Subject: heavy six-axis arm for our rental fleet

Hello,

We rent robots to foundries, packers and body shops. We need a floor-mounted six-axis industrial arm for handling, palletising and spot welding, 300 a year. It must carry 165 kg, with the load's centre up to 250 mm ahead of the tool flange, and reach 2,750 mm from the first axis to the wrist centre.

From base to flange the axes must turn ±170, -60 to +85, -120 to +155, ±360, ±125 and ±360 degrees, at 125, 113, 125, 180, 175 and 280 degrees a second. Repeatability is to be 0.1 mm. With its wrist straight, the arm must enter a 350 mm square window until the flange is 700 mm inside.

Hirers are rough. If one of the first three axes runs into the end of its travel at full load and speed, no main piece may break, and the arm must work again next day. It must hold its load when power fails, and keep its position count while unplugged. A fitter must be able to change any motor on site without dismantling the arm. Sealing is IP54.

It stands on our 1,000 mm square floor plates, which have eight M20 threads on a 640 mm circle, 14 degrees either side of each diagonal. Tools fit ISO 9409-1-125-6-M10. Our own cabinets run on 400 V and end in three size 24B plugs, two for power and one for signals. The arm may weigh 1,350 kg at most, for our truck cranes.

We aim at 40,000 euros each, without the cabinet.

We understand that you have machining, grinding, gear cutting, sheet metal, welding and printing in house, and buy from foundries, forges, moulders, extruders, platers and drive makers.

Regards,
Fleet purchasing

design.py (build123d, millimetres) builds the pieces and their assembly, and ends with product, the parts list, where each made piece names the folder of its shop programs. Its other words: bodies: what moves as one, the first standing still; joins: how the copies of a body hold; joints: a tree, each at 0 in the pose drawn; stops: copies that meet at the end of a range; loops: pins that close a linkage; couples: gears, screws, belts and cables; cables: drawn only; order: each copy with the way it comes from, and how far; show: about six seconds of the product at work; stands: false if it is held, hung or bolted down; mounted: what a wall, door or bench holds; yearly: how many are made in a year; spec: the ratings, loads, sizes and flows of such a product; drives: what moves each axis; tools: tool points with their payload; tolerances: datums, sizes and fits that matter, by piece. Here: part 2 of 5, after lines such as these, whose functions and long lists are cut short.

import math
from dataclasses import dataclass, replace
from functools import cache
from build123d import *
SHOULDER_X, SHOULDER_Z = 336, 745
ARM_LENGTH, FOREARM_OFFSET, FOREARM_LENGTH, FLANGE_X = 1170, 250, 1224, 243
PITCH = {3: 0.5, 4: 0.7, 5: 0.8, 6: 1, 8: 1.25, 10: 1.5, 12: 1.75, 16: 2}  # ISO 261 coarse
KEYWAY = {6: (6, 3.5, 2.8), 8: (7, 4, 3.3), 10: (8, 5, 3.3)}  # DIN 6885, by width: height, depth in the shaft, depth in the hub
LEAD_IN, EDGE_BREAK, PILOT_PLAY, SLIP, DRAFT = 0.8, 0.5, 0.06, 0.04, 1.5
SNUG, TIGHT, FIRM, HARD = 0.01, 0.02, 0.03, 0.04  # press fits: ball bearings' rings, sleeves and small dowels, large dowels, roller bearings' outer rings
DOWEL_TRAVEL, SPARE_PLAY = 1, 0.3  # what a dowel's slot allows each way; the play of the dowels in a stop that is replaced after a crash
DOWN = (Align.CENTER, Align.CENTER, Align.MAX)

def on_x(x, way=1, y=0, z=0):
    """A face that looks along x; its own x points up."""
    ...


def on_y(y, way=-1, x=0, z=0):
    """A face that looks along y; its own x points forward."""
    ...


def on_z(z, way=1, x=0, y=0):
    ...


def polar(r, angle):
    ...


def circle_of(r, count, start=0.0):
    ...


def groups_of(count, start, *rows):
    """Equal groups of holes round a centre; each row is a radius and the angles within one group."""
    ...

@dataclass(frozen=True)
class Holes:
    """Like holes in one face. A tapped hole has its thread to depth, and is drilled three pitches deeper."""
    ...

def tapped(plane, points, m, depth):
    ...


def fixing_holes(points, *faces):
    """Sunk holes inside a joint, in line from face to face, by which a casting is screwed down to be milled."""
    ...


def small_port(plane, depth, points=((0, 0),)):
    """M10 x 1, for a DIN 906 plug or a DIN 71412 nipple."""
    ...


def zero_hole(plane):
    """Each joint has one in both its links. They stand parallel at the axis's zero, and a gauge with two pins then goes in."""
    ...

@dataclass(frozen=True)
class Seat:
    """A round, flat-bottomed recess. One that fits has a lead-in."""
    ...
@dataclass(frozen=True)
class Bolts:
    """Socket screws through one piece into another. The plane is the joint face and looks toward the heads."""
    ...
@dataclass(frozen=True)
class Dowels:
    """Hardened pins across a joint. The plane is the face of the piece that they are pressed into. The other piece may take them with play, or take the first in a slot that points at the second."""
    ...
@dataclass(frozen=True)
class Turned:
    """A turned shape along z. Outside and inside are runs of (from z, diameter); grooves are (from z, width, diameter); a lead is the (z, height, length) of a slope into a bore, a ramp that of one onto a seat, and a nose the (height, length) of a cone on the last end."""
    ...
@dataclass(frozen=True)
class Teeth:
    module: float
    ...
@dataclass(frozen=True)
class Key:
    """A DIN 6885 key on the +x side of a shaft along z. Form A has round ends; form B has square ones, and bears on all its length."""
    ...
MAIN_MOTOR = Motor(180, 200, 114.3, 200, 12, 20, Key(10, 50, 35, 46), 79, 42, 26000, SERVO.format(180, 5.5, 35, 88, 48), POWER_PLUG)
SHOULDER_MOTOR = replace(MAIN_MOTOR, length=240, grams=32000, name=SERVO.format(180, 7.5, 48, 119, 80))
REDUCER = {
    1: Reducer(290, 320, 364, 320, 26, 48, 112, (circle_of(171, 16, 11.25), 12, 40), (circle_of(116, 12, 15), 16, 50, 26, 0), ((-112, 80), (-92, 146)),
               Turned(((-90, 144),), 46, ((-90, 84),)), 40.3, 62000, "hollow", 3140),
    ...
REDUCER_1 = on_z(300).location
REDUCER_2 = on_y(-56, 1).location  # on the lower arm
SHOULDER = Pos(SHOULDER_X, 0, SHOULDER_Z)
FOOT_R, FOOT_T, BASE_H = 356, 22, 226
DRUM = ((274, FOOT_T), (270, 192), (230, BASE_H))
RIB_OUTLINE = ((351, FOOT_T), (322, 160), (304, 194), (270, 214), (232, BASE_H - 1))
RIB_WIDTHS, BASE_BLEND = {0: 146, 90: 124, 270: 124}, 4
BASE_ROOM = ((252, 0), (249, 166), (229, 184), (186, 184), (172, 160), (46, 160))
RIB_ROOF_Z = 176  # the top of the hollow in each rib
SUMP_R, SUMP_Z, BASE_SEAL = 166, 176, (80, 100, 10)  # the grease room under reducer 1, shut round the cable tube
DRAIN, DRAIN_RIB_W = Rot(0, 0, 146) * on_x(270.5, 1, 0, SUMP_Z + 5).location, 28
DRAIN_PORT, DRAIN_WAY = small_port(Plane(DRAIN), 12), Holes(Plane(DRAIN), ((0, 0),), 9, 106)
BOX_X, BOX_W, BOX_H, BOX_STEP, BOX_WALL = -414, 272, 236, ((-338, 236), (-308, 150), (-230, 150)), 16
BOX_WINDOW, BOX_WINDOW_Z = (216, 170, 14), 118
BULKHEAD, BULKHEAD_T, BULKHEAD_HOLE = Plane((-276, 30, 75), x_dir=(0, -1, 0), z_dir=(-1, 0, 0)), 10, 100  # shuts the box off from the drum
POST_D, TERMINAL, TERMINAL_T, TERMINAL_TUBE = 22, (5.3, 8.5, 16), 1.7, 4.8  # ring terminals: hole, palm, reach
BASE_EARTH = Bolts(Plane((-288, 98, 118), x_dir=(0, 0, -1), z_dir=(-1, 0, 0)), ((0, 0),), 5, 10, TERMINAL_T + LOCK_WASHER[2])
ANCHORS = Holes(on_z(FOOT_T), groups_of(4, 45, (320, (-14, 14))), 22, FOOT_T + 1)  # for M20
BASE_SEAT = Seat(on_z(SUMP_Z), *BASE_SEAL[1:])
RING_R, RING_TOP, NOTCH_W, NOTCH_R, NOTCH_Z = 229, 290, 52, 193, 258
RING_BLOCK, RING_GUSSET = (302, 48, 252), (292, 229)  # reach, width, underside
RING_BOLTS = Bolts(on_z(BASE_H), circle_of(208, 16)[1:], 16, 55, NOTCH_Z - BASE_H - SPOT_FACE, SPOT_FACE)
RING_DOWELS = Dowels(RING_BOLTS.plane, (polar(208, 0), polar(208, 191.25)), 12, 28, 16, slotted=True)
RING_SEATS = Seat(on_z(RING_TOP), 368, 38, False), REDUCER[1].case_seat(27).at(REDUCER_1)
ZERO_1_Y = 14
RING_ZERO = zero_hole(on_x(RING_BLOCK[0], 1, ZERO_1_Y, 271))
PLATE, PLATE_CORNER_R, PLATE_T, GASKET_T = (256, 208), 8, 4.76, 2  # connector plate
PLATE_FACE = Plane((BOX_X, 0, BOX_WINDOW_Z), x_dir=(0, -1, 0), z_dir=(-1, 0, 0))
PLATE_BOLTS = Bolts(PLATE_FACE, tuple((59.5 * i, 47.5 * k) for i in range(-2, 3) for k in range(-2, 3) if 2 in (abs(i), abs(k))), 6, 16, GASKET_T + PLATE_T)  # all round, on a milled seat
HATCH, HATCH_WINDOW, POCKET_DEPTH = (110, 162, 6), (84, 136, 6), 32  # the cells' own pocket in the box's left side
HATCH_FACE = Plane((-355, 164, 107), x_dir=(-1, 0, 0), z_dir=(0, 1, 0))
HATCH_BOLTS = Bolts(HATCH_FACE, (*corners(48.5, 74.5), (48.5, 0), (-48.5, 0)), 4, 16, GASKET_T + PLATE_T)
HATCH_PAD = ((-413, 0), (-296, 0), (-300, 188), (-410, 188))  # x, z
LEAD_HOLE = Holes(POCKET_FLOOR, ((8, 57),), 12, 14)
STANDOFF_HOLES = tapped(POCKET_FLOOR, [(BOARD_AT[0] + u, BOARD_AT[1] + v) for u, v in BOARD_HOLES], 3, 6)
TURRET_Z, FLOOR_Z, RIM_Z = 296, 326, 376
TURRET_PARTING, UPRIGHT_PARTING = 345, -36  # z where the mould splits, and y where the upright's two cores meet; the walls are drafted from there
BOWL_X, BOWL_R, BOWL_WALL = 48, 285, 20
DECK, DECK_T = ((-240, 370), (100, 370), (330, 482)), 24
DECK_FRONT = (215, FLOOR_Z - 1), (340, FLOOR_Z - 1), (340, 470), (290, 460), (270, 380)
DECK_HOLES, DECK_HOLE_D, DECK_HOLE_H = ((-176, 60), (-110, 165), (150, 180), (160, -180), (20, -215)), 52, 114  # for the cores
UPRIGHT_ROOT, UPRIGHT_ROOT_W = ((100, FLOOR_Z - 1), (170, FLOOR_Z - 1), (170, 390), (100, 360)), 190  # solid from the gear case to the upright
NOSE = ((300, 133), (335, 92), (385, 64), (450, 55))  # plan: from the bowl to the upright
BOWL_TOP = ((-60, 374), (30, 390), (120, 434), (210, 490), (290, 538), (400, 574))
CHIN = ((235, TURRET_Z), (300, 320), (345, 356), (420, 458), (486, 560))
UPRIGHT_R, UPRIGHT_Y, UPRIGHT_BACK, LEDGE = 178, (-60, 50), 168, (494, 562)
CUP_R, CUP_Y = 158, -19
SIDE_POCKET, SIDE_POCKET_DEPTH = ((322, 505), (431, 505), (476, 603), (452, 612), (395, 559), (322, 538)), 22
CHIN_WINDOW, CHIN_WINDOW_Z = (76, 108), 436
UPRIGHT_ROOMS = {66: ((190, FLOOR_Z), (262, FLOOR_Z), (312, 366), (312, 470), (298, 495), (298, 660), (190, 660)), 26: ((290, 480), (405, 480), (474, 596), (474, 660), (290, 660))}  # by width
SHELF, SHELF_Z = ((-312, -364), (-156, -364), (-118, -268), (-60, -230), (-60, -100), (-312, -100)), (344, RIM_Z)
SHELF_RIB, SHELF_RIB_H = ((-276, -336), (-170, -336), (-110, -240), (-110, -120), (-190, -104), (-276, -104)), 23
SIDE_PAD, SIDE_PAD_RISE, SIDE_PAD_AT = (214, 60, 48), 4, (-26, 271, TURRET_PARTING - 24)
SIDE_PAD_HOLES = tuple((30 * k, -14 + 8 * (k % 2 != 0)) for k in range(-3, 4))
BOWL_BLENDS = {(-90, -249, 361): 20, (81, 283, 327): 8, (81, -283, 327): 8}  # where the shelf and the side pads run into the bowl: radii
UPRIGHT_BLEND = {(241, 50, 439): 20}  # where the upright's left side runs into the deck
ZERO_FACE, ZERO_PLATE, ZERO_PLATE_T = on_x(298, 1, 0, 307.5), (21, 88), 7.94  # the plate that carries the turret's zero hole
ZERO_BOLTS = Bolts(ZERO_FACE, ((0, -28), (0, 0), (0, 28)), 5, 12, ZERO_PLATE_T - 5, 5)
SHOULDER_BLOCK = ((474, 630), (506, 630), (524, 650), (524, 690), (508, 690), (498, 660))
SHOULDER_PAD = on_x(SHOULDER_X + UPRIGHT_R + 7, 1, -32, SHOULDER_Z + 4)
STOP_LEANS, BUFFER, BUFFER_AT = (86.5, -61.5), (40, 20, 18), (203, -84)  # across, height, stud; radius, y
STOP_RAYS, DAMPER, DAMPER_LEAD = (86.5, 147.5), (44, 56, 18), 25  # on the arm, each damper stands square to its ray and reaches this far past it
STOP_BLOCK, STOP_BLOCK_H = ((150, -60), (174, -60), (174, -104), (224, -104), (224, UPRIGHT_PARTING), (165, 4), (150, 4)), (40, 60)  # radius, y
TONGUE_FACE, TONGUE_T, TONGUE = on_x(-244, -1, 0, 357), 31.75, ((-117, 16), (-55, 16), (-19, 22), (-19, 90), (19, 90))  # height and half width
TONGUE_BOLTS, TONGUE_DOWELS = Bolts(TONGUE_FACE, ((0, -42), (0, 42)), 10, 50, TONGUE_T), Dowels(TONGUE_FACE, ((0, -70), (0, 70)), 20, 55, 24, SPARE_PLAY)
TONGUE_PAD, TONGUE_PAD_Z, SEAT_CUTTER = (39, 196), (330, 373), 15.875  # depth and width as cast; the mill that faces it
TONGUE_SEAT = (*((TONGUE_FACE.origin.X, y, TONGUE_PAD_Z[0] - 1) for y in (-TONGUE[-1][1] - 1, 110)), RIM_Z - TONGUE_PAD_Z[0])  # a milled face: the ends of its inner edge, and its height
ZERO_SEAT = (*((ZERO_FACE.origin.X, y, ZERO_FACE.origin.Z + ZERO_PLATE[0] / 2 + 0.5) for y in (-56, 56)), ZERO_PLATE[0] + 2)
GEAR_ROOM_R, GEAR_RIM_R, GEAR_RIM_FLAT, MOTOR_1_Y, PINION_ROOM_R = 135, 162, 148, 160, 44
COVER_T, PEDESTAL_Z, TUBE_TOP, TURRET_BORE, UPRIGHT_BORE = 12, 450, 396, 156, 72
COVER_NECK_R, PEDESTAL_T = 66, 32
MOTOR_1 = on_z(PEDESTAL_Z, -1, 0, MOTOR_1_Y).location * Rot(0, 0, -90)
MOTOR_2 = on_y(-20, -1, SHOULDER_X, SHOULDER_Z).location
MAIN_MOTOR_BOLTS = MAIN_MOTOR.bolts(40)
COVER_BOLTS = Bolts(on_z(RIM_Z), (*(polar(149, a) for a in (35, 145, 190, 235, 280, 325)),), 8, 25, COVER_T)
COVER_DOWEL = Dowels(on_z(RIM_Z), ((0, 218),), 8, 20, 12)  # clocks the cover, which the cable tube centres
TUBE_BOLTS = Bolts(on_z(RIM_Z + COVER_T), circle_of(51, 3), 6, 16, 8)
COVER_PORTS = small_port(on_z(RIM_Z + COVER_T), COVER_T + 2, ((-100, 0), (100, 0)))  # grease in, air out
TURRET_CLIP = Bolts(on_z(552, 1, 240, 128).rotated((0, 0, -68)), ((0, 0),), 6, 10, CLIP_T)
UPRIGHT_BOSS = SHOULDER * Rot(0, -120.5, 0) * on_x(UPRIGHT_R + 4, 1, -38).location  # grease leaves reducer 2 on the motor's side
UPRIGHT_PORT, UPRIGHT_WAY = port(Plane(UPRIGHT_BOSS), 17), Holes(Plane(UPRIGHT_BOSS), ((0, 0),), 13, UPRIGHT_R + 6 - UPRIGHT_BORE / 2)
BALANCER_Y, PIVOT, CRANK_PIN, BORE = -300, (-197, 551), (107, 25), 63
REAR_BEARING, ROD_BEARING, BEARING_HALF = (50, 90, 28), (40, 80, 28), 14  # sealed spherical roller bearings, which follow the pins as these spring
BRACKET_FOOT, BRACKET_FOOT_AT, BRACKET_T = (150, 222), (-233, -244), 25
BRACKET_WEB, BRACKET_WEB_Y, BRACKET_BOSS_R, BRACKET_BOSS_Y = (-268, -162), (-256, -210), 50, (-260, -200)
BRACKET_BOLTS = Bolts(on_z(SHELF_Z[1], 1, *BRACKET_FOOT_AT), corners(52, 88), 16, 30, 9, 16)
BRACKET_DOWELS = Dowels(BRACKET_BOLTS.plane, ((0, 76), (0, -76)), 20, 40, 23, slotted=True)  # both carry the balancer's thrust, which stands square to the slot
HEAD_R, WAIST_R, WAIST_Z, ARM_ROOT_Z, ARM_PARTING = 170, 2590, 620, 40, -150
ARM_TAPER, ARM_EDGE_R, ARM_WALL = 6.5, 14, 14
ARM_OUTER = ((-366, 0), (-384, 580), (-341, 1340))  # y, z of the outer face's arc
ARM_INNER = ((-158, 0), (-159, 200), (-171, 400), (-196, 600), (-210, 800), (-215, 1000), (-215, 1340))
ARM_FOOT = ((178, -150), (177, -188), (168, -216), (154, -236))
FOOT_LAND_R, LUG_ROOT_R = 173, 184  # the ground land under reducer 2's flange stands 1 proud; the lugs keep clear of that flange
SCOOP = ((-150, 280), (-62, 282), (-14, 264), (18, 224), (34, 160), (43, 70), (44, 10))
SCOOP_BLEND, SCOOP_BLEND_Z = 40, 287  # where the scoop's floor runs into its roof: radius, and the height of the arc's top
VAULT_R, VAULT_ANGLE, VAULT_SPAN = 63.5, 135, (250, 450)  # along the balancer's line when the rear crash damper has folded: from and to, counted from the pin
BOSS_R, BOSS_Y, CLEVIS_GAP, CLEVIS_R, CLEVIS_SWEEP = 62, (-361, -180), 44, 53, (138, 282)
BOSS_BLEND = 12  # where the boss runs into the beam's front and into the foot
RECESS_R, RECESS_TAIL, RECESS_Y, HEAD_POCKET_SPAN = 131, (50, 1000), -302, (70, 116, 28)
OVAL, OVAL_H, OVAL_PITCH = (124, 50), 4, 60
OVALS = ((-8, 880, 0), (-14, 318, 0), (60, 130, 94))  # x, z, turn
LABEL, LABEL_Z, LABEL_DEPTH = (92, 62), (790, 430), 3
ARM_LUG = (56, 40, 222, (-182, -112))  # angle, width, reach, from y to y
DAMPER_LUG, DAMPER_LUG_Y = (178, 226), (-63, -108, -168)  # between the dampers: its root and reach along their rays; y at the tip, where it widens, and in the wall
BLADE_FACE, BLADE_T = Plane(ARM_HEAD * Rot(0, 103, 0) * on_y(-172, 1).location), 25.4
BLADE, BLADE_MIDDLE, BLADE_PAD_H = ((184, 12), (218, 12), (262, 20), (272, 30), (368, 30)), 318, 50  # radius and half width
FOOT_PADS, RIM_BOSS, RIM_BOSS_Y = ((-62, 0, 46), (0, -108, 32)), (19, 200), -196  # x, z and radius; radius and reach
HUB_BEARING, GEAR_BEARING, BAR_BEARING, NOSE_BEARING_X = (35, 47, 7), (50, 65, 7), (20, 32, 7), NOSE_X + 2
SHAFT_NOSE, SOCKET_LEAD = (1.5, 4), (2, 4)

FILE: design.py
MITRE_SHAFT = Turned(((-182, 33), (-142, 23.5), (-140, BAR_BEARING[0] + SNUG)), -22.5, ((-182, 22), (-148, 0)), inner_grooves=((-152, 4, 28.5),), lead=(-182, *SOCKET_LEAD))
MITRE_KEY, MITRE_SPACER = Key(6, 16, 20, -31, "B"), (23.812, 1.8, -133, -47)
END_WASHER = (6.6, 26, 2)
MITRE_BOLT = Bolts(on_z(MITRE_SHAFT.end), ((0, 0),), 6, 16, END_WASHER[2] + 0.5)
INPUT_BOLTS = {n: replace(MITRE_BOLT, plane=on_z(REDUCER[n].input.outside[0][0], -1)) for n in (5, 6)}
SLEEVE = Turned(((-222, 50 + SNUG), (-200, 58), (-160, 50 + SNUG), (-138, 49.9), (-72, 45 + SNUG)), -40, ((-222, 34), (-140, 32), (-131, 28), (-47, BAR_BEARING[1] - SNUG)),
                inner_grooves=((-184, 6, 41),), lead=(-222, *SOCKET_LEAD))
NECK_SPACER = (88.9, 5.5, -200, -160)  # between the outer rings of the sleeve's bearings
SLEEVE_KEY = Key(6, 20, 45, -60)
BEVEL = {"shaft 5": (2.5, 30, 13, 71.5, 41, 45, 62), "reducer 5": (2.5, 30, 13, 61.5, 40, 20, 50), "small": (2, 24, 9, 39.5, 22, 20, 34)}  # module, teeth, face, back, front, bore, hub
# Shims behind every mitre gear are picked at assembly to leave 0.06 in each mesh; a spur mesh has 0.04 modules. Axis 6, with the most meshes, has 0.95 arcmin of play from them
MITRE_SHIM, SLEEVE_SHIM, MITRE_BACKLASH, BACKLASH = (20, 28, 0.5), (45, 55, 0.5), 0.03, 0.02  # the last two come off each gear's teeth: in mm, and in modules
CROSS_X, SIDE_TEETH = 116, Teeth(2, 29, -98, -82)
CROSS_SHAFT = Turned(((-103, 20), (-82, 26), (-76, 20 + SNUG)), -18, (), ((-99.3, 1.3, 19), (-22, 1.3, 19)))
CROSS_KEYS = replace(MITRE_KEY, z=-90), MITRE_KEY
SIDE_GEAR = Turned(((-98, SIDE_TEETH.tip),), -82, ((-98, 20 + SNUG),))
IDLER = Turned(((-99, 44), (-98, SIDE_TEETH.tip)), -82, ((-99, 32 - SNUG), (-85, 27)), inner_grooves=((-96.3, 1.3, 33.7),))
IDLER_SPACER, IDLER_BEARING = (12.1, 18, 1), (12, 32, 10)
CARTRIDGE = Turned(((-76, 80 - SLIP / 2), (-52, 52 - SLIP)), -40, ((-76, 42 - SNUG), (-64, 37), (-52, 42 - SNUG)))
CARTRIDGE_BOLTS = Bolts(on_z(-52, -1), circle_of(32, 4, 45), 6, 25, 16, 8)
CROSS_AT = on_y(0).location, on_y(0, -1, CROSS_X).location
IDLER_AT = on_y(0, -1, CROSS_X / 2).location

# ---------------------------------------------------------------- wrist
WRIST_NECK = ((102, -224), (102, -188), (73, -188), (73, -182), (63, -175), (56, -135), (51, -105), (51, 0))
WRIST_BARREL = ((102, -79), (102, -62), (98, -57), (64, -50), (58, -42), (56, 46), (50, 52))
SADDLE_W, SADDLE_CORNER_R, SADDLE_BLEND = 76, 25, 20  # joins the back of reducer 5's flange to the neck
WRIST_ROOM_R, NECK_ROOM_R, NECK_BEARING = 44, 41.5, (50, 90, 20)
CHEEK_Y, CHEEK_R, CHEEK_HALF, TILT_FRONT = (54, 110), 62, 57, 166
GEAR_FLOOR_Y, GEAR_ROOM_W, CHEEK_BEARING = 78, 84, (80, 100, 10)
TILT_NOSE = ((54, 122), (80, 144), (84, 152), (85, 176))
TILT_BLOCK_X, SIDE_JOINT_Y = 120, -112
SIDE_R, SIDE_Y = 86, (-157, -127)
SIDE_POCKET_SPAN, SIDE_PANEL, SIDE_PANEL_X = (32, 71, 39), (43, 76), 104  # radii and half angle of the screw pockets
SIDE_BOLTS = Bolts(on_y(SIDE_JOINT_Y, -1, 150), tuple((0, z) for z in (-40.5, -13.5, 13.5, 40.5)), 12, 45, 25, 20)
SIDE_DOWELS = Dowels(on_y(SIDE_JOINT_Y, -1, 131), ((0, -44), (0, 44)), 12, 28, 16)  # they carry axis 5's torque, 21 kN each at its peak
SIDE_DOWEL_ZONE = 0.016  # that torque reverses, so they have neither play nor slot: all four holes lie true within this diameter
SIDE_CENTRE = Holes(on_y(SIDE_Y[0]), ((0, 0),), 8, 3)
WRIST_COVER_T = 4.76
WRIST_COVER_BOLTS = Bolts(on_y(CHEEK_Y[1], 1), ((-54, 0), (-18, 51), (-18, -51), (62, 50), (62, -50), (148, 46), (148, -46)), 5, 16, WRIST_COVER_T)
IDLER_BOSS, IDLER_BOSS_D = on_y(GEAR_FLOOR_Y + 6, 1, CROSS_X / 2), 23
IDLER_SEAT = Holes(IDLER_BOSS, ((0, 0),), 12, 5.5, flat=True, reamed=True, run_on=0.5)  # the screw's shoulder, not its thread, sets the idler's centres
IDLER_THREAD = Holes(on_y(GEAR_FLOOR_Y, 1, CROSS_X / 2), ((0, 0),), 10, 18.5, PITCH[10], flat=True)
MARK = (22, 20)  # lugs for the zeroing gauge
FOREARM_MARK, WRIST_MARKS, TILT_MARK = (939, 0, 138, 112), ((-200, 0, 114, 94), (0, -68, 113, 94)), (162, 0, 95, 76)  # x, y, reach, root
BARREL_PORT, CHEEK_PORT = small_port(on_z(-57.5, -1), 16), small_port(on_z(-59.5, -1, 100, 94), 20)  # grease in and out
NOSE_PORTS = [small_port(on_z(38 * side, side, CROSS_X - 5), 12) for side in (1, -1)]  # the same for reducer 6
TOOL_FLANGE = Turned(((-3, 160),), 31, ((-3, 124), (0, 0), (21, 80)), chamfer=1)  # ISO 9409-1-125-6-M10: rim 160 h8, recess 80 H7 and 10 deep, with the screw heads under its floor
TOOL_HOLES = tapped(on_z(31), circle_of(62.5, 6, 30), 10, 18)  # ISO 9409-1-125-6-M10
TOOL_DOWEL = Holes(on_z(31), ((62.5, 0),), 10, 12, reamed=True, run_on=1)
FLANGE_ZERO = zero_hole(on_x(-TOOL_FLANGE.outside[0][1] / 2, -1, 0, 12))


# ---------------------------------------------------------------- features that many pieces share
def outline(points, plane=Plane.XY):
    """A flat face through corner points."""
    with BuildSketch(plane) as sketch:
        with BuildLine():
            Polyline(*points, close=True)
        make_face()
    return sketch.sketch


def turn(points, plane=Plane.XY):
    """Revolves a half section of (radius, height) about a plane's normal."""
    with BuildPart(mode=Mode.PRIVATE) as solid:
        revolve(outline(points, Plane.XZ), Axis.Z)
    return plane * solid.part


def closed(points):
    return [(0, points[0][1]), *points, (0, points[-1][1])]


def hoop(inner, outer, start, end):
    return turn([(inner / 2, start), (outer / 2, start), (outer / 2, end), (inner / 2, end)])


def drafted(sketch, up, down=0):
    """A prism that narrows each way from the parting plane in which its sketch lies."""
    plane = Plane(sketch.face())
    with BuildPart(mode=Mode.PRIVATE) as prism:
        if down:
            extrude(plane.to_local_coords(sketch.face()), down, taper=DRAFT)
            mirror(about=Plane.XY, mode=Mode.REPLACE)
        if up:
            extrude(plane.to_local_coords(sketch.face()), up, taper=DRAFT)
    return plane * prism.part


def drafted_block(plane, sides, up, down=0, corner=0):
    with BuildSketch(plane, mode=Mode.PRIVATE) as plan:
        RectangleRounded(*sides, corner) if corner else Rectangle(*sides)
    return drafted(plan.sketch, up, down)


def drafted_round(plane, r, up, down=0):
    slope = math.tan(math.radians(DRAFT))
    return turn(closed([(r - slope * abs(z), z) for z in sorted({-down, 0, up})]), plane)


ABOUT_X, ABOUT_Y = on_x(0), on_y(0, 1)


def cut(*features):
    """Cuts holes and seats out of the piece that is being built."""
    for feature in features:
        tool = turn(feature.section)
        add([place * tool for place in feature.places], mode=Mode.SUBTRACT)


def turned(shape):
    """Adds a turned shape with its grooves."""
    add(turn(shape.section))
    for z, width, d in shape.grooves:
        add(hoop(d, shape.diameter(z + width / 2) + 0.01, z, z + width), mode=Mode.SUBTRACT)
    for z, width, d in shape.inner_grooves:
        add(hoop(d / 2, d, z, z + width), mode=Mode.SUBTRACT)


def key_solid(key, plane=None):
    with BuildPart(mode=Mode.PRIVATE) as solid:
        with BuildSketch(plane or key.plane):
            (SlotOverall if key.form == "A" else Rectangle)(key.length, key.width)
        extrude(amount=KEYWAY[key.width][0])
    return solid.part


def shaft_keyway(*keys):
    for key in keys:
        with BuildSketch(key.plane, mode=Mode.PRIVATE) as slot:
            SlotOverall(key.way, key.width)
        extrude(slot.sketch, 2 * KEYWAY[key.width][0], mode=Mode.SUBTRACT)


def dowel_slot(dowels):
    with BuildSketch(dowels.slot, mode=Mode.PRIVATE) as slot:
        SlotCenterToCenter(2 * DOWEL_TRAVEL, dowels.d)
    extrude(slot.sketch, -dowels.loose.depth, mode=Mode.SUBTRACT)


def hub_keyway(key, start, end):
    with Locations((0, 0, start)):
        Box(key.reach, key.width, end - start, align=(Align.MIN, Align.CENTER, Align.MIN), mode=Mode.SUBTRACT)


def half_tooth(module, count, r, backlash):
    """Half the angle that an involute tooth of 20 degrees takes at radius r."""
    pitch, angle = module * count / 2, math.radians(20)
    there = math.acos(min(1, pitch * math.cos(angle) / r))
    return math.degrees((math.pi * module / 2 - backlash) / (2 * pitch) + math.tan(angle) - angle - math.tan(there) + there)


def cut_teeth(teeth):
    """Cuts the gaps of a hobbed spur gear; a tooth stands on +x."""
    m, count = teeth.module, teeth.count
    pitch = m * count / 2
    radii = [pitch - 0.75 * m, pitch + 0.1 * m, pitch + 1.1 * m]
    flank = [polar(r, half_tooth(m, count, r, BACKLASH * m) - 180 / count) for r in radii]
    root = (pitch - 1.25 * m, flank[0][1] * 0.35)
    fillet_mid = (pitch - 1.1 * m, flank[0][1] * 0.8)
    with BuildSketch(Plane.XY.offset(teeth.start), mode=Mode.PRIVATE) as gap:
        with BuildLine():
            ThreePointArc(*flank)
            ThreePointArc(root, fillet_mid, flank[0])
            mirror(about=Plane.XZ)
            Line(root, (root[0], -root[1]))
            Line(flank[2], (flank[2][0], -flank[2][1]))
        make_face()
    tool = Solid.extrude(gap.sketch.face(), (0, 0, teeth.end - teeth.start))
    add([Rot(0, 0, 360 * (k + 0.5) / count) * tool for k in range(count)], mode=Mode.SUBTRACT)


def meshed(turn_a, toward_a, teeth_a, toward_b, teeth_b):
    """How far gear b is turned to mesh with gear a; toward is where each sees the other."""
    return toward_b + 180 / teeth_b - (turn_a - toward_a) * teeth_a / teeth_b


def set_screw_hole(z, outside, bore):
    return tapped(Plane((0, outside / 2, z), x_dir=(1, 0, 0), z_dir=(0, 1, 0)), ((0, 0),), 6, (outside - bore) / 2 + 2)


def edge_at(builder, point):
    """The edge whose middle lies nearest a point."""
    return min(builder.edges(), key=lambda edge: (edge @ 0.5 - Vector(point)).length)


def smooth_ring(plane, radii):
    """A closed curve through radii at even angles."""
    return Wire([Edge.make_spline([plane.from_local_coords(polar(r, 360 * k / len(radii))) for k, r in enumerate(radii)], periodic=True, parameters=list(range(len(radii) + 1)))])


def lug(angle, width, reach, span, root):
    """A block that stands out from a barrel about y."""
    with BuildPart(mode=Mode.PRIVATE) as block:
        with BuildSketch(on_y(span[1])):
            with Locations(Rot(0, 0, angle) * Pos((root + reach) / 2, 0)):
                RectangleRounded(reach - root, width, 4)
        extrude(amount=span[1] - span[0])
    return block.part


def posts(bolts, height):
    """Round posts under the screws of a clip or an earth terminal."""
    return [place * turn(closed([(POST_D / 2 + 0.04 * height, -height), (POST_D / 2, 0)])) for place in bolts.tapped.places]


def mark(x, y, reach, root):
    """A lug under a joint for the zeroing gauge."""
    with BuildPart(mode=Mode.PRIVATE) as block:
        with BuildSketch(on_z(-root, -1, x, y)):
            RectangleRounded(*MARK, 3)
        extrude(amount=reach - root, taper=DRAFT * 2)
    return block.part


def mark_hole(x, y, reach, root):
    return zero_hole(on_z(-reach, -1, x, y))


# ---------------------------------------------------------------- base
@cache
def base_outside():
    with BuildPart(mode=Mode.PRIVATE) as base:
        add(turn(closed([(FOOT_R, 0), (FOOT_R - 0.6, FOOT_T), *DRUM])))
        fillet([e for e in base.edges().filter_by(GeomType.CIRCLE) if abs(e.center().Z - FOOT_T) < 0.1], BASE_BLEND)
        for angle, width in RIB_WIDTHS.items():
            with BuildPart(mode=Mode.PRIVATE) as rib:
                with BuildSketch(Plane.XZ):
                    with BuildLine():
                        side = Line(*RIB_OUTLINE[:2])
                        Spline(*RIB_OUTLINE[1:], tangents=(side % 1, (-1, 0.3)))
                        Polyline(RIB_OUTLINE[-1], (200, BASE_H - 1), (200, FOOT_T), RIB_OUTLINE[0])
                    make_face()
                revolve(axis=Axis.Z)
                with BuildSketch(on_z(FOOT_T - 1, 1, -FOOT_R + 70)):
                    Rectangle(240, width)
                extrude(amount=BASE_H, taper=DRAFT, mode=Mode.INTERSECT)
                fillet([e for e in rib.edges() if e.bounding_box().size.Z > 40 and e.center().X < -240], 7)
            add(Rot(0, 0, angle + 180) * rib.part)
        upright_edges = [e for e in base.edges() if e.bounding_box().size.Z > 20 and e.geom_type != GeomType.LINE]
        fillet([e for e in upright_edges if e.center().Z > FOOT_T + 10 and math.hypot(e.center().X, e.center().Y) < DRUM[0][0] + 1], BASE_BLEND)  # ribs into drum and foot
        with BuildPart() as box:
            with BuildSketch(on_z(0, 1, BOX_X + 100)):
                RectangleRounded(200, BOX_W + 8, 6)
            extrude(amount=BOX_H, taper=1)
            with BuildSketch(PLATE_FACE):
                RectangleRounded(*PLATE, PLATE_CORNER_R)
            extrude(amount=-BOX_WALL)
            extrude(outline([*BOX_STEP, (-200, BOX_STEP[2][1]), (-200, BOX_H + 1), (BOX_STEP[0][0], BOX_H + 1)], on_y(0)), BOX_W, both=True, mode=Mode.SUBTRACT)
        extrude(outline(HATCH_PAD, on_y(HATCH_FACE.origin.Y)), HATCH_FACE.origin.Y - BOX_W / 2 + BOX_WALL, dir=(0, -1, 0))
    return base.part


@cache
def base_room():
    with BuildPart(mode=Mode.PRIVATE) as room:
        add(turn(closed([*BASE_ROOM, (BASE_ROOM[-1][0], SUMP_Z), (SUMP_R, SUMP_Z), (SUMP_R, BASE_H)])))
        with Locations(DRAIN):
            Box(DRAIN_RIB_W, DRAIN_RIB_W, DRAIN_WAY.depth - 4, align=DOWN, mode=Mode.SUBTRACT)
        for angle, width in RIB_WIDTHS.items():
            pocket = [(200, 0), (RIB_OUTLINE[0][0] - 30, 0), (RIB_OUTLINE[1][0] - 22, 150), (280, RIB_ROOF_Z), (200, RIB_ROOF_Z)]
            extrude(Rot(0, 0, angle) * outline(pocket, on_y(0)), width / 2 - 22, both=True)
        low, high = BOX_WALL, BOX_H - BOX_WALL
        inside = [(BOX_X + 20, low), (-200, low), (-200, 134), (-320, 134), (-350, high), (BOX_X + 20, high)]
        extrude(outline(inside, on_y(0)), BOX_W / 2 - BOX_WALL, both=True)
        with BuildSketch(PLATE_FACE):
            RectangleRounded(*BOX_WINDOW)
        extrude(amount=-24)
        with BuildSketch(BULKHEAD):
            Rectangle(BOX_W + 80, BOX_H)
            Circle(BULKHEAD_HOLE / 2, mode=Mode.SUBTRACT)
        extrude(amount=-BULKHEAD_T, mode=Mode.SUBTRACT)
        add(posts(BASE_EARTH, 14), mode=Mode.SUBTRACT)
        with BuildSketch(HATCH_FACE):
            RectangleRounded(*HATCH_WINDOW)
        extrude(amount=-POCKET_DEPTH)
    return room.part


BASE_DRILLINGS = ANCHORS, PLATE_BOLTS.tapped, BASE_EARTH.tapped, DRAIN_WAY, DRAIN_PORT, HATCH_BOLTS.tapped, STANDOFF_HOLES, LEAD_HOLE


def make_base():
    with BuildPart() as base:
        add(base_outside())
        add(base_room(), mode=Mode.SUBTRACT)
        cut(BASE_SEAT, RING_BOLTS.tapped, RING_DOWELS.tight, *BASE_DRILLINGS)
    return base.part


@cache
def ring_body():
    reach, width, underside = RING_BLOCK
    with BuildPart(mode=Mode.PRIVATE) as ring:
        add(turn(closed([(RING_R - 0.6, BASE_H), (RING_R, underside), (RING_R - 1, RING_TOP)])))
        with BuildSketch(on_z(underside, 1, reach - 50)):
            RectangleRounded(100, width, 4)
        extrude(amount=RING_TOP - underside, taper=DRAFT)
        with BuildPart():
            with BuildSketch(on_z(underside, -1, reach - 50)):
                RectangleRounded(100, width, 4)
            extrude(amount=underside - RING_GUSSET[1], taper=DRAFT)
            extrude(outline([(RING_GUSSET[0], underside), (RING_R, RING_GUSSET[1]), (0, RING_GUSSET[1]), (0, underside)], on_y(0)), width, both=True, mode=Mode.INTERSECT)
        with BuildSketch(on_z(NOTCH_Z)):
            with Locations([Rot(0, 0, 22.5 * k) * Pos(NOTCH_R + 30, 0) for k in range(1, 16)]):
                RectangleRounded(60, NOTCH_W, 10)
        extrude(amount=RING_TOP - NOTCH_Z, taper=-2, mode=Mode.SUBTRACT)
    return ring.part


RING_TAPS = replace(REDUCER[1].case_bolts.at(REDUCER_1).tapped, depth=30)


def make_turntable_ring():
    with BuildPart() as ring:
        add(ring_body())
        cut(*RING_SEATS, RING_BOLTS.clear, RING_TAPS, RING_DOWELS.loose, RING_ZERO)
        dowel_slot(RING_DOWELS)
    return ring.part


# ---------------------------------------------------------------- turret
def gear_case_outline(z, grow, flat=GEAR_RIM_FLAT):
    """The room of the centre gear and its pinion, grown by a wall."""
    with BuildSketch(on_z(z), mode=Mode.PRIVATE) as sketch:
        Circle(GEAR_ROOM_R + grow)
        with Locations((0, MOTOR_1_Y / 2)):
            SlotCenterToCenter(MOTOR_1_Y, 2 * (PINION_ROOM_R + grow), rotation=90)
        with Locations((flat, 0)):
            Rectangle(60, 300, align=(Align.MIN, Align.CENTER), mode=Mode.SUBTRACT)
    return sketch.sketch


def bowl_room(over):
    """The air over the bowl's deck, or the cored cells under it. Deck, floor and wall make a box that carries the upright and the shelf to the reducer."""
    with BuildPart(mode=Mode.PRIVATE) as room:
        height = SHOULDER_Z - FLOOR_Z
        add(drafted_round(on_z(SHOULDER_Z, 1, BOWL_X), BOWL_R - BOWL_WALL + height * math.tan(math.radians(DRAFT)), 0, height))
        deck, edge = [(x, z - DECK_T * (not over)) for x, z in DECK], TURRET_Z if over else SHOULDER_Z + 1
        extrude(outline([*deck, (deck[-1][0], edge), (deck[0][0], edge)], on_y(0)), BOWL_R, both=True, mode=Mode.SUBTRACT)
        if not over:
            extrude(outline(DECK_FRONT, on_y(0)), BOWL_R, both=True, mode=Mode.SUBTRACT)
            extrude(outline(UPRIGHT_ROOT, on_y(0)), UPRIGHT_ROOT_W / 2, both=True, mode=Mode.SUBTRACT)
            add([drafted_round(on_z(FLOOR_Z, 1, *at), DECK_HOLE_D / 2, DECK_HOLE_H) for at in DECK_HOLES])
    return room.part


@cache
def upright():
    with BuildSketch(on_y(UPRIGHT_PARTING), mode=Mode.PRIVATE) as side:
        with Locations((SHOULDER_X, SHOULDER_Z)):
            Circle(UPRIGHT_R)
        Polygon((UPRIGHT_BACK, TURRET_Z + 10), (LEDGE[0], TURRET_Z + 10), LEDGE, (LEDGE[0] - 5, LEDGE[1] + 8), (SHOULDER_X + UPRIGHT_R - 1, SHOULDER_Z - 18),
                (SHOULDER_X - UPRIGHT_R + 1, SHOULDER_Z - 18), (UPRIGHT_BACK, LEDGE[1]), align=None)
    return drafted(side.sketch, UPRIGHT_PARTING - UPRIGHT_Y[0], UPRIGHT_Y[1] - UPRIGHT_PARTING)

@cache
def bowl_fittings():
    """The shelf with its rib, the side pads, and the pad for the stop's tongue."""
    parting = on_z(TURRET_PARTING)
    with BuildPart(mode=Mode.PRIVATE) as fittings:
        add([drafted(outline(SHELF, parting), RIM_Z - TURRET_PARTING, TURRET_PARTING - SHELF_Z[0]), drafted(outline(SHELF_RIB, parting), 0, SHELF_RIB_H)])
        for side in (-1, 1):
            with BuildPart() as pad:
                add(drafted_block(on_z(TURRET_PARTING, 1, SIDE_PAD_AT[0], side * SIDE_PAD_AT[1]), SIDE_PAD[:2], SIDE_PAD_RISE, SIDE_PAD[2]))
                fillet(pad.edges().group_by(Axis.Z)[0].filter_by(Axis.Y), 3)
        add(drafted_block(on_z(TURRET_PARTING, 1, TONGUE_FACE.origin.X - 3 + TONGUE_PAD[0] / 2, -6), TONGUE_PAD, TONGUE_PAD_Z[1] - TURRET_PARTING, TURRET_PARTING - TONGUE_PAD_Z[0]))
    return fittings.part


def gear_case():
    return drafted(gear_case_outline(FLOOR_Z - 8, GEAR_RIM_R - GEAR_ROOM_R + 1.5, GEAR_RIM_FLAT + 1.5), RIM_Z - FLOOR_Z + 8)


BUFFER_SEATS = [Plane(SHOULDER * Rot(0, lean - ray, 0) * on_z(-side * (DAMPER_LEAD + BUFFER[1]), side).location) for lean, ray, side in zip(STOP_LEANS, STOP_RAYS, (1, -1))]
BUFFER_HOLES = [tapped(seat, ((BUFFER_AT[0], side * BUFFER_AT[1]),), 8, BUFFER[2] + 2) for seat, side in zip(BUFFER_SEATS, (1, -1))]


@cache
def turret_outside():
    top, front, slant = BOWL_TOP[-1][1], CHIN[-1][0] - 2, math.sin(math.radians(DRAFT)) / math.sqrt(2)
    with BuildPart(mode=Mode.PRIVATE) as turret:
        for z in (TURRET_Z, TURRET_PARTING, top):  # the bowl, which runs out into the upright
            inset = abs(z - TURRET_PARTING) * math.tan(math.radians(DRAFT))
            start, nose = Vector(BOWL_X, 0) + Vector(polar(BOWL_R - inset, 42)), [(x - inset / 2, y - inset) for x, y in NOSE]
            with BuildSketch(on_z(z)):
                with BuildLine():
                    Spline(start, *nose, tangents=(polar(1, -48), (1, 0)))
                    Line(nose[-1], (front, nose[-1][1]))
                    mirror(about=Plane.XZ)
                    ThreePointArc(start, (BOWL_X - BOWL_R + inset, 0), (start.X, -start.Y))
                    Line((front, nose[-1][1]), (front, -nose[-1][1]))
                make_face()
        loft(ruled=True)
        fillet([e for e in turret.edges().group_by(Axis.Z)[0] if e.center().X < front - 1], 14)
        with BuildSketch(on_y(0)):
            with BuildLine():
                Spline(*BOWL_TOP, tangents=((1, 0), (1, 0.25)))
                Polyline(BOWL_TOP[-1], (BOWL_TOP[-1][0], top + 10), (-320, top + 10), (-320, BOWL_TOP[0][1]), BOWL_TOP[0])
            make_face()
        extrude(amount=BOWL_R + 10, both=True, mode=Mode.SUBTRACT)
        add(bowl_room(over=True), mode=Mode.SUBTRACT)
        add([upright(), *posts(TURRET_CLIP, 126)])
        with BuildSketch(on_y(UPRIGHT_PARTING), mode=Mode.PRIVATE) as chin:
            with BuildLine():
                Spline(*CHIN, tangents=((1, 0.2), (1, 1.7)))
                Polyline(CHIN[-1], (540, CHIN[-1][1]), (540, TURRET_Z - 20), (CHIN[0][0] - 100, TURRET_Z - 20), CHIN[0])
            make_face()
        for way in (-1, 1):
            extrude(chin.sketch, 2 * BOWL_R, dir=(-slant, way, slant), mode=Mode.SUBTRACT)
        for side, way in zip(UPRIGHT_Y, (-1, 1)):
            with BuildSketch(on_y(side + way * 70), mode=Mode.PRIVATE) as pocket:
                Polygon(*SIDE_POCKET, align=None)
                fillet(pocket.vertices(), 8)
            add(drafted(pocket.sketch, *(0, 70 + SIDE_POCKET_DEPTH)[::-way]), mode=Mode.SUBTRACT)
        for seat, side, height in zip(BUFFER_SEATS, (1, -1), STOP_BLOCK_H):
            extrude(outline([(r, side * y) for r, y in STOP_BLOCK], seat), height, dir=-seat.z_dir)
        add(turn(closed([(18, -12), (16, 0)]), Plane(UPRIGHT_BOSS)))
        add(turn(closed([(CUP_R - 8, CUP_Y), (CUP_R - 2, CUP_Y + 6), (CUP_R, UPRIGHT_Y[1])]), on_y(0, 1, SHOULDER_X, SHOULDER_Z)), mode=Mode.SUBTRACT)
        add([bowl_fittings(), drafted_block(on_z(FLOOR_Z, 1, ZERO_FACE.origin.X - 27), (60, ZERO_PLATE[1]), 0, FLOOR_Z - TURRET_Z - 1)])
        for point, r in (BOWL_BLENDS | UPRIGHT_BLEND).items():
            fillet(edge_at(turret, point), r)
        extrude(outline(SHOULDER_BLOCK, on_y(-16)), 86, dir=(0, -1, 0))
        with BuildSketch(SHOULDER_PAD):
            SlotOverall(46, 20)
        extrude(amount=-14)
        add(drafted(gear_case_outline(RIM_Z + 58, GEAR_RIM_R - GEAR_ROOM_R + 7, GEAR_RIM_FLAT + 7), 0, 60), mode=Mode.SUBTRACT)  # room for the cutter that faces the rim
        add(gear_case())
        with Locations(on_y(CUP_Y, 1, SHOULDER_X, SHOULDER_Z)):
            Cylinder(UPRIGHT_BORE / 2, 50, align=DOWN, mode=Mode.SUBTRACT)
    return turret.part


@cache
def deck_cells():
    with BuildPart(mode=Mode.PRIVATE) as cells:
        add(bowl_room(over=False))
        add([upright(), bowl_fittings(), gear_case()], mode=Mode.SUBTRACT)
    return cells.part


@cache
def upright_room():
    with BuildPart(mode=Mode.PRIVATE) as room:
        with BuildSketch(on_x(UPRIGHT_BACK + 22, 1, sum(UPRIGHT_Y) / 2, CHIN_WINDOW_Z)):
            RectangleRounded(CHIN_WINDOW[1], CHIN_WINDOW[0], 34)
        extrude(amount=320)
        for width, corners_of_room in UPRIGHT_ROOMS.items():
            with BuildSketch(on_y(sum(UPRIGHT_Y) / 2), mode=Mode.PRIVATE) as side:
                Polygon(*corners_of_room, align=None)
                with Locations((SHOULDER_X, SHOULDER_Z)):
                    Circle(UPRIGHT_R, mode=Mode.SUBTRACT)
                fillet(side.vertices(), 5)
            add(drafted(side.sketch, width / 2, width / 2))
    return room.part


@cache
def centre_room():
    """For the centre gear, and down to reducer 1."""
    with BuildPart(mode=Mode.PRIVATE) as room:
        add(drafted(gear_case_outline(RIM_Z + 3, 1.5), 20, RIM_Z + 2 - FLOOR_Z))
        add(drafted_round(on_z(FLOOR_Z + 4), TURRET_BORE / 2, 0, FLOOR_Z + 28 - TURRET_Z))
    return room.part


def plate_seats():
    """What the mill takes off the pads for the stop's tongue and the zero plate."""
    with BuildPart(mode=Mode.PRIVATE) as seats:
        for ((x, start, z), (_, end, _), height), way in ((TONGUE_SEAT, 1), (ZERO_SEAT, -1)):
            with BuildSketch(on_z(z, way, x - way * SEAT_CUTTER / 2, (start + end) / 2)):
                SlotCenterToCenter(abs(end - start), SEAT_CUTTER, rotation=90)
            extrude(amount=height)
    return seats.part


TURRET_BOLTS, UPRIGHT_BOLTS = REDUCER[1].output_bolts.at(REDUCER_1), REDUCER[2].output_bolts.at(SHOULDER * REDUCER_2)
TURRET_SEATS = dict(under=REDUCER[1].output_seat.at(REDUCER_1), floor=Seat(on_z(FLOOR_Z + 1), 262, 1, False), reducer=REDUCER[2].output_seat.at(SHOULDER * REDUCER_2),
                    cup=Seat(on_y(CUP_Y, 1, SHOULDER_X, SHOULDER_Z), 290, 1, False), motor=SHOULDER_MOTOR.seat.at(MOTOR_2))
UPRIGHT_FIXING = fixing_holes(groups_of(4, 45, (122, (-7, 7))), (UPRIGHT_BOLTS.plane.rotated((180, 0, 0)), 20), (UPRIGHT_BOLTS.clear.plane, 20))
TURRET_FITTINGS = [
    *(tapped(on_y(side * (SIDE_PAD_AT[1] + SIDE_PAD[1] / 2), side, SIDE_PAD_AT[0], SIDE_PAD_AT[2]), [(u, -side * v) for u, v in SIDE_PAD_HOLES], 8, 14) for side in (-1, 1)),
    tapped(SHOULDER_PAD, ((-15, 0), (15, 0)), 6, 10),
    ZERO_BOLTS.tapped, zero_hole(SHOULDER_PAD.shift_origin((SHOULDER_PAD.origin.X, SHOULDER_PAD.origin.Y, SHOULDER_Z))),
    TURRET_CLIP.tapped, *BUFFER_HOLES, UPRIGHT_WAY, UPRIGHT_PORT, TONGUE_BOLTS.tapped, TONGUE_DOWELS.tight,
]


def make_turret():
    with BuildPart() as turret:
        add(turret_outside())
        add([deck_cells(), upright_room(), centre_room(), plate_seats()], mode=Mode.SUBTRACT)
        cut(*TURRET_SEATS.values(), TURRET_BOLTS.clear, UPRIGHT_BOLTS.clear, COVER_BOLTS.tapped, BRACKET_BOLTS.tapped, MAIN_MOTOR_BOLTS.at(MOTOR_2).tapped,
            BRACKET_DOWELS.tight, COVER_DOWEL.tight, *UPRIGHT_FIXING, *TURRET_FITTINGS)
    return turret.part


def tongue_outline():
    with BuildSketch(mode=Mode.PRIVATE) as sketch:
        Polygon(*[(z, -half) for z, half in TONGUE], *TONGUE[::-1], align=None)
        fillet(sketch.vertices(), 6)
    return sketch.sketch


TONGUE_HOLES = TONGUE_BOLTS.clear.at(TONGUE_FACE.location.inverse()), replace(TONGUE_DOWELS.loose, plane=on_z(TONGUE_T))


def make_stop_tongue():
    with BuildPart() as tongue:
        extrude(tongue_outline(), TONGUE_T)
        cut(*TONGUE_HOLES)
    return tongue.part


def zero_plate_outline():
    with BuildSketch(mode=Mode.PRIVATE) as sketch:
        RectangleRounded(*ZERO_PLATE, 3)
    return sketch.sketch


ZERO_PLATE_HOLES = ZERO_BOLTS.clear.at(ZERO_FACE.location.inverse()), replace(zero_hole(on_z(ZERO_PLATE_T, 1, 0, -ZERO_1_Y)), depth=ZERO_PLATE_T + 1, run_on=1)


def make_zero_plate():
    with BuildPart() as plate:
        extrude(zero_plate_outline(), ZERO_PLATE_T)
        cut(*ZERO_PLATE_HOLES)
    return plate.part


@cache
def gear_cover_body():
    neck, under = on_z(RIM_Z + COVER_T - 1, 1, 0, MOTOR_1_Y), on_z(PEDESTAL_Z - PEDESTAL_T, 1, 0, MOTOR_1_Y)
    with BuildPart(mode=Mode.PRIVATE) as cover:
        add([drafted(gear_case_outline(RIM_Z, GEAR_RIM_R - GEAR_ROOM_R), COVER_T), drafted_round(neck, COVER_NECK_R, 40)])
        add(drafted_block(under, (MAIN_MOTOR.square + 2, MAIN_MOTOR.square + 2), PEDESTAL_T, corner=18))
        add(drafted_round(under.offset(PEDESTAL_T), PINION_ROOM_R + 6, 0, PEDESTAL_Z - RIM_Z), mode=Mode.SUBTRACT)
    return cover.part


COVER_SEATS = Seat(on_z(RIM_Z + COVER_T), 86, COVER_T + 1), MAIN_MOTOR.seat.at(MOTOR_1)
TUBE_TAPS = replace(TUBE_BOLTS.tapped, depth=COVER_T + 2)


def make_gear_cover():
    with BuildPart() as cover:
        add(gear_cover_body())
        cut(*COVER_SEATS, COVER_BOLTS.clear, COVER_DOWEL.loose, TUBE_TAPS, COVER_PORTS, MAIN_MOTOR_BOLTS.at(MOTOR_1).tapped)
    return cover.part


@cache
def bracket_body():
    top, parting, (near, far) = SHELF_Z[1] + BRACKET_T, sum(BRACKET_WEB_Y) / 2, BRACKET_BOSS_Y
    with BuildPart(mode=Mode.PRIVATE) as bracket:  # drafted each way from the middle of its web
        add(drafted_block(on_y(parting, -1, BRACKET_FOOT_AT[0], SHELF_Z[1]), (BRACKET_FOOT[0], 2 * BRACKET_T), BRACKET_FOOT[1], BRACKET_FOOT[1]))
        with BuildSketch(on_z(SHELF_Z[1], 1, *BRACKET_FOOT_AT)):
            Rectangle(BRACKET_FOOT[0] + 2, BRACKET_FOOT[1])
        extrude(amount=BRACKET_T + 1, mode=Mode.INTERSECT)
        fillet([e for e in bracket.edges() if e.bounding_box().size.Z > 10 and abs(e.center().Y - parting) > 50], 6)
        web = outline([(BRACKET_WEB[0], top - 4), (BRACKET_WEB[1], top - 4), (PIVOT[0] + 40, PIVOT[1]), (PIVOT[0] - 44, PIVOT[1])], on_y(parting))
        add(drafted(web, parting - BRACKET_WEB_Y[0], BRACKET_WEB_Y[1] - parting))
        fillet([e for e in bracket.edges() if abs(e.center().Z - top) < 1 and round(e.center().Y) in BRACKET_WEB_Y], 10)
        add(drafted_round(on_y(parting, -1, *PIVOT), BRACKET_BOSS_R, parting - near, far - parting))
    return bracket.part


BRACKET_BORE = Seat(on_y(BRACKET_BOSS_Y[0], -1, *PIVOT), REAR_BEARING[0], BRACKET_BOSS_Y[1] - BRACKET_BOSS_Y[0] + 1)


def make_balancer_bracket():
    with BuildPart() as bracket:
        add(bracket_body())
        cut(BRACKET_BORE, BRACKET_BOLTS.clear, BRACKET_DOWELS.loose)
        dowel_slot(BRACKET_DOWELS)
    return bracket.part


# ---------------------------------------------------------------- lower arm
def outer_y(z):
    """Where the lower arm's outer face lies at this height."""
    arc = Edge.make_three_point_arc(*ARM_OUTER)
    return arc.arc_center.X - math.sqrt(arc.radius**2 - (z - arc.arc_center.Y) ** 2)


def arm_beam(wall=0):
    """The waisted beam with its round head, or the room that lies one wall inside it."""
    head, waist = HEAD_R - wall, WAIST_R + wall
    centre = Vector(math.sqrt((HEAD_R + WAIST_R) ** 2 - (ARM_LENGTH - WAIST_Z) ** 2), WAIST_Z)
    touch = Vector(0, ARM_LENGTH) + (centre - Vector(0, ARM_LENGTH)).normalized() * head
    root = Vector(centre.X - math.sqrt(waist**2 - (WAIST_Z - ARM_ROOT_Z) ** 2), ARM_ROOT_Z)
    with BuildPart(mode=Mode.PRIVATE) as beam:
        with BuildSketch(on_y(ARM_PARTING)):
            with BuildLine():
                ThreePointArc(root, (centre.X - waist, WAIST_Z), touch)
                mirror(about=Plane.YZ)
                ThreePointArc(touch, (0, ARM_LENGTH + head), (-touch.X, touch.Y))
                Line(root, (-root.X, root.Y))
            make_face()
        extrude(amount=240, taper=ARM_TAPER)
        with BuildSketch(Plane.YZ):
            with BuildLine():
                outer = ThreePointArc(*[(y + wall, z) for y, z in ARM_OUTER])
                inner = Spline(*[(y - wall, z) for y, z in ARM_INNER])
                Line(outer @ 0, inner @ 0)
                Line(outer @ 1, inner @ 1)
            make_face()
        extrude(amount=200, both=True, mode=Mode.INTERSECT)
        if not wall:
            long_edges = [e for e in beam.edges() if e.bounding_box().max.Z > WAIST_Z and e.bounding_box().size.X > 20]
            fillet([e for e in long_edges if e.bounding_box().max.Y < RECESS_Y], ARM_EDGE_R)
            fillet([e for e in long_edges if e.bounding_box().min.Y > RECESS_Y], 8)
    return beam.part


def scoop(grow=0):
    """The cut in the arm's outer side through which the balancer reaches its pin."""
    with BuildPart(mode=Mode.PRIVATE) as solid:
        with BuildSketch(on_y(ARM_FOOT[-1][1] + grow)):
            with BuildLine():
                curve = Spline(*[(x + grow, z + grow) for x, z in SCOOP])
                Polyline(curve @ 1, ((curve @ 1).X, -10), (-220, -10), (-220, (curve @ 0).Y), curve @ 0)
            make_face()
        extrude(amount=200)
        with BuildSketch(Plane.YZ) as throat:
            with Locations((ARM_FOOT[-1][1] + grow, SCOOP_BLEND_Z + grow)):
                Rectangle(220, 320, align=Align.MAX)
            fillet(throat.vertices().sort_by(Axis((0, 0, 0), (1, 1, 0)))[-1], SCOOP_BLEND + grow)
        extrude(amount=240, both=True, mode=Mode.INTERSECT)
    return solid.part


def vault(grow=0):
    """The hollow in the scoop's roof into which the balancer's barrel swings when the arm overruns backward."""
    with BuildPart(mode=Mode.PRIVATE) as solid:
        with BuildSketch(Plane(Pos(CRANK_PIN[0], BALANCER_Y, CRANK_PIN[1]) * Rot(0, -VAULT_ANGLE, 0) * on_x(VAULT_SPAN[0]).location)):
            Circle(VAULT_R + grow)
        extrude(amount=VAULT_SPAN[1] - VAULT_SPAN[0])
    return solid.part


def recess_outline(y, grow):
    tail_r, tail_z = RECESS_TAIL
    slant = math.degrees(math.asin((RECESS_R - tail_r) / (ARM_LENGTH - tail_z)))
    head, tail = Vector(0, ARM_LENGTH) + Vector(polar(RECESS_R + grow, -slant)), Vector(0, tail_z) + Vector(polar(tail_r + grow, -slant))
    with BuildSketch(on_y(y), mode=Mode.PRIVATE) as sketch:
        with BuildLine():
            Line(head, tail)
            mirror(about=Plane.YZ)
            ThreePointArc(head, (0, ARM_LENGTH + RECESS_R + grow), (-head.X, head.Y))
            ThreePointArc(tail, (0, tail_z - tail_r - grow), (-tail.X, tail.Y))
        make_face()
    return sketch.sketch


def on_outer(x, z, lift=0):
    """A plane that touches the lower arm's outer face."""
    return Plane((x, outer_y(z), z), x_dir=(1, 0, 0), z_dir=(0, -2, outer_y(z + 1) - outer_y(z - 1))).offset(lift)


def screw_pockets(bolts, span, start):
    """Three sectors in which a reducer's groups of screws lie sunk."""
    inner, outer, half = span
    with BuildSketch(bolts.clear.plane, mode=Mode.PRIVATE) as pockets:
        for angle in range(start, 360, 120):
            Polygon((0, 0), polar(2 * outer, angle - half), polar(2 * outer, angle + half), align=None)
        Circle(outer, mode=Mode.INTERSECT)
        Circle(inner, mode=Mode.SUBTRACT)
        fillet(pockets.vertices().filter_by(lambda v: abs(v.Y) > 1), 7)
    return pockets.sketch


DAMPER_SEATS = [Plane(Rot(0, -ray, 0) * on_z(side * (DAMPER[1] - DAMPER_LEAD), -side).location) for ray, side in zip(STOP_RAYS, (1, -1))]
DAMPER_HOLES = [tapped(seat, ((BUFFER_AT[0], -side * BUFFER_AT[1]),), 12, DAMPER[2] + 3) for seat, side in zip(DAMPER_SEATS, (1, -1))]


def damper_lug():
    """A block with a damper on each flank, which spreads out toward the wall that carries it."""
    root, reach = DAMPER_LUG
    with BuildPart(mode=Mode.PRIVATE) as block:
        for y, spread in zip(DAMPER_LUG_Y, (0, 0, 14)):
            flanks = [[seat.from_local_coords((r, 0, spread)) for r in (root, reach + spread)] for seat in DAMPER_SEATS]
            with BuildSketch(on_y(y)) as section:
                Polygon(*[(p.X, p.Z) for p in (*flanks[0], *flanks[1][::-1])], align=None)
                fillet(section.vertices(), 4)
        loft(ruled=True)
        add(turn(closed([(LUG_ROOT_R, ARM_FOOT[0][1] - 1), (LUG_ROOT_R + 2, 0)]), ABOUT_Y), mode=Mode.SUBTRACT)
    return block.part


@cache
def arm_outside():
    with BuildPart(mode=Mode.PRIVATE) as arm:
        add(arm_beam())
        add(scoop(), mode=Mode.SUBTRACT)
        (rim, face), *flank, (back_r, back) = ARM_FOOT
        add(turn(closed([(FOOT_LAND_R, face), (FOOT_LAND_R, face - 1), (rim, face - 1), *flank, (back_r, back - 0.5)]), ABOUT_Y))
        with BuildPart() as boss:
            add(turn(closed([(BOSS_R, BOSS_Y[0]), (BOSS_R + 4, BOSS_Y[1])]), on_y(0, 1, *CRANK_PIN)))
            fillet(boss.edges().sort_by(Axis.Y)[0], 7)
        for y, angle in ((BALANCER_Y, 40), (ARM_FOOT[-1][1], -90)):
            x, z = polar(BOSS_R, angle)
            fillet(arm.edges().sort_by_distance((CRANK_PIN[0] + x, y, CRANK_PIN[1] + z))[0], BOSS_BLEND)
        *sizes, span = ARM_LUG
        add([lug(*sizes, span, LUG_ROOT_R), lug(*sizes, (span[0] - 6, face - 2), 150), damper_lug()])
        with BuildSketch(BLADE_FACE):
            with Locations((BLADE_MIDDLE + 1, 0)):
                RectangleRounded(BLADE[-1][0] - BLADE[-2][0] + 4, 2 * BLADE[-1][1], 8)
        extrude(amount=-BLADE_PAD_H)
        with BuildPart(mode=Mode.SUBTRACT) as recess:
            extrude(recess_outline(RECESS_Y, -1), 90, taper=-2)
            fillet(recess.faces().sort_by(Axis.Y)[-1].edges(), 10)
        extrude(screw_pockets(HEAD_BOLTS, HEAD_POCKET_SPAN, 30), 12, taper=-5, mode=Mode.SUBTRACT)
        for x, z, r in FOOT_PADS:
            add(turn([(0, -4), (r + 4, -4), (r, 0), (0, 0)], on_y(FOOT_PAD_Y, -1, x, z)))
        add(turn(closed([(RIM_BOSS[0], 150), RIM_BOSS]), on_x(0, 1, RIM_BOSS_Y)))
        for x, z, angle in OVALS:
            for lift, flare in ((OVAL_H, 0), (-6, 2)):
                with BuildSketch(on_outer(x, z, lift)):
                    Ellipse(OVAL[0] / 2 + flare, OVAL[1] / 2 - 7 * bool(angle) + flare, rotation=angle)
            loft(ruled=True)
        for z in LABEL_Z:
            with BuildSketch(on_outer(-12, z, -LABEL_DEPTH)):
                RectangleRounded(*LABEL, 6)
            extrude(amount=2 * LABEL_DEPTH, taper=-20, mode=Mode.SUBTRACT)
    return arm.part
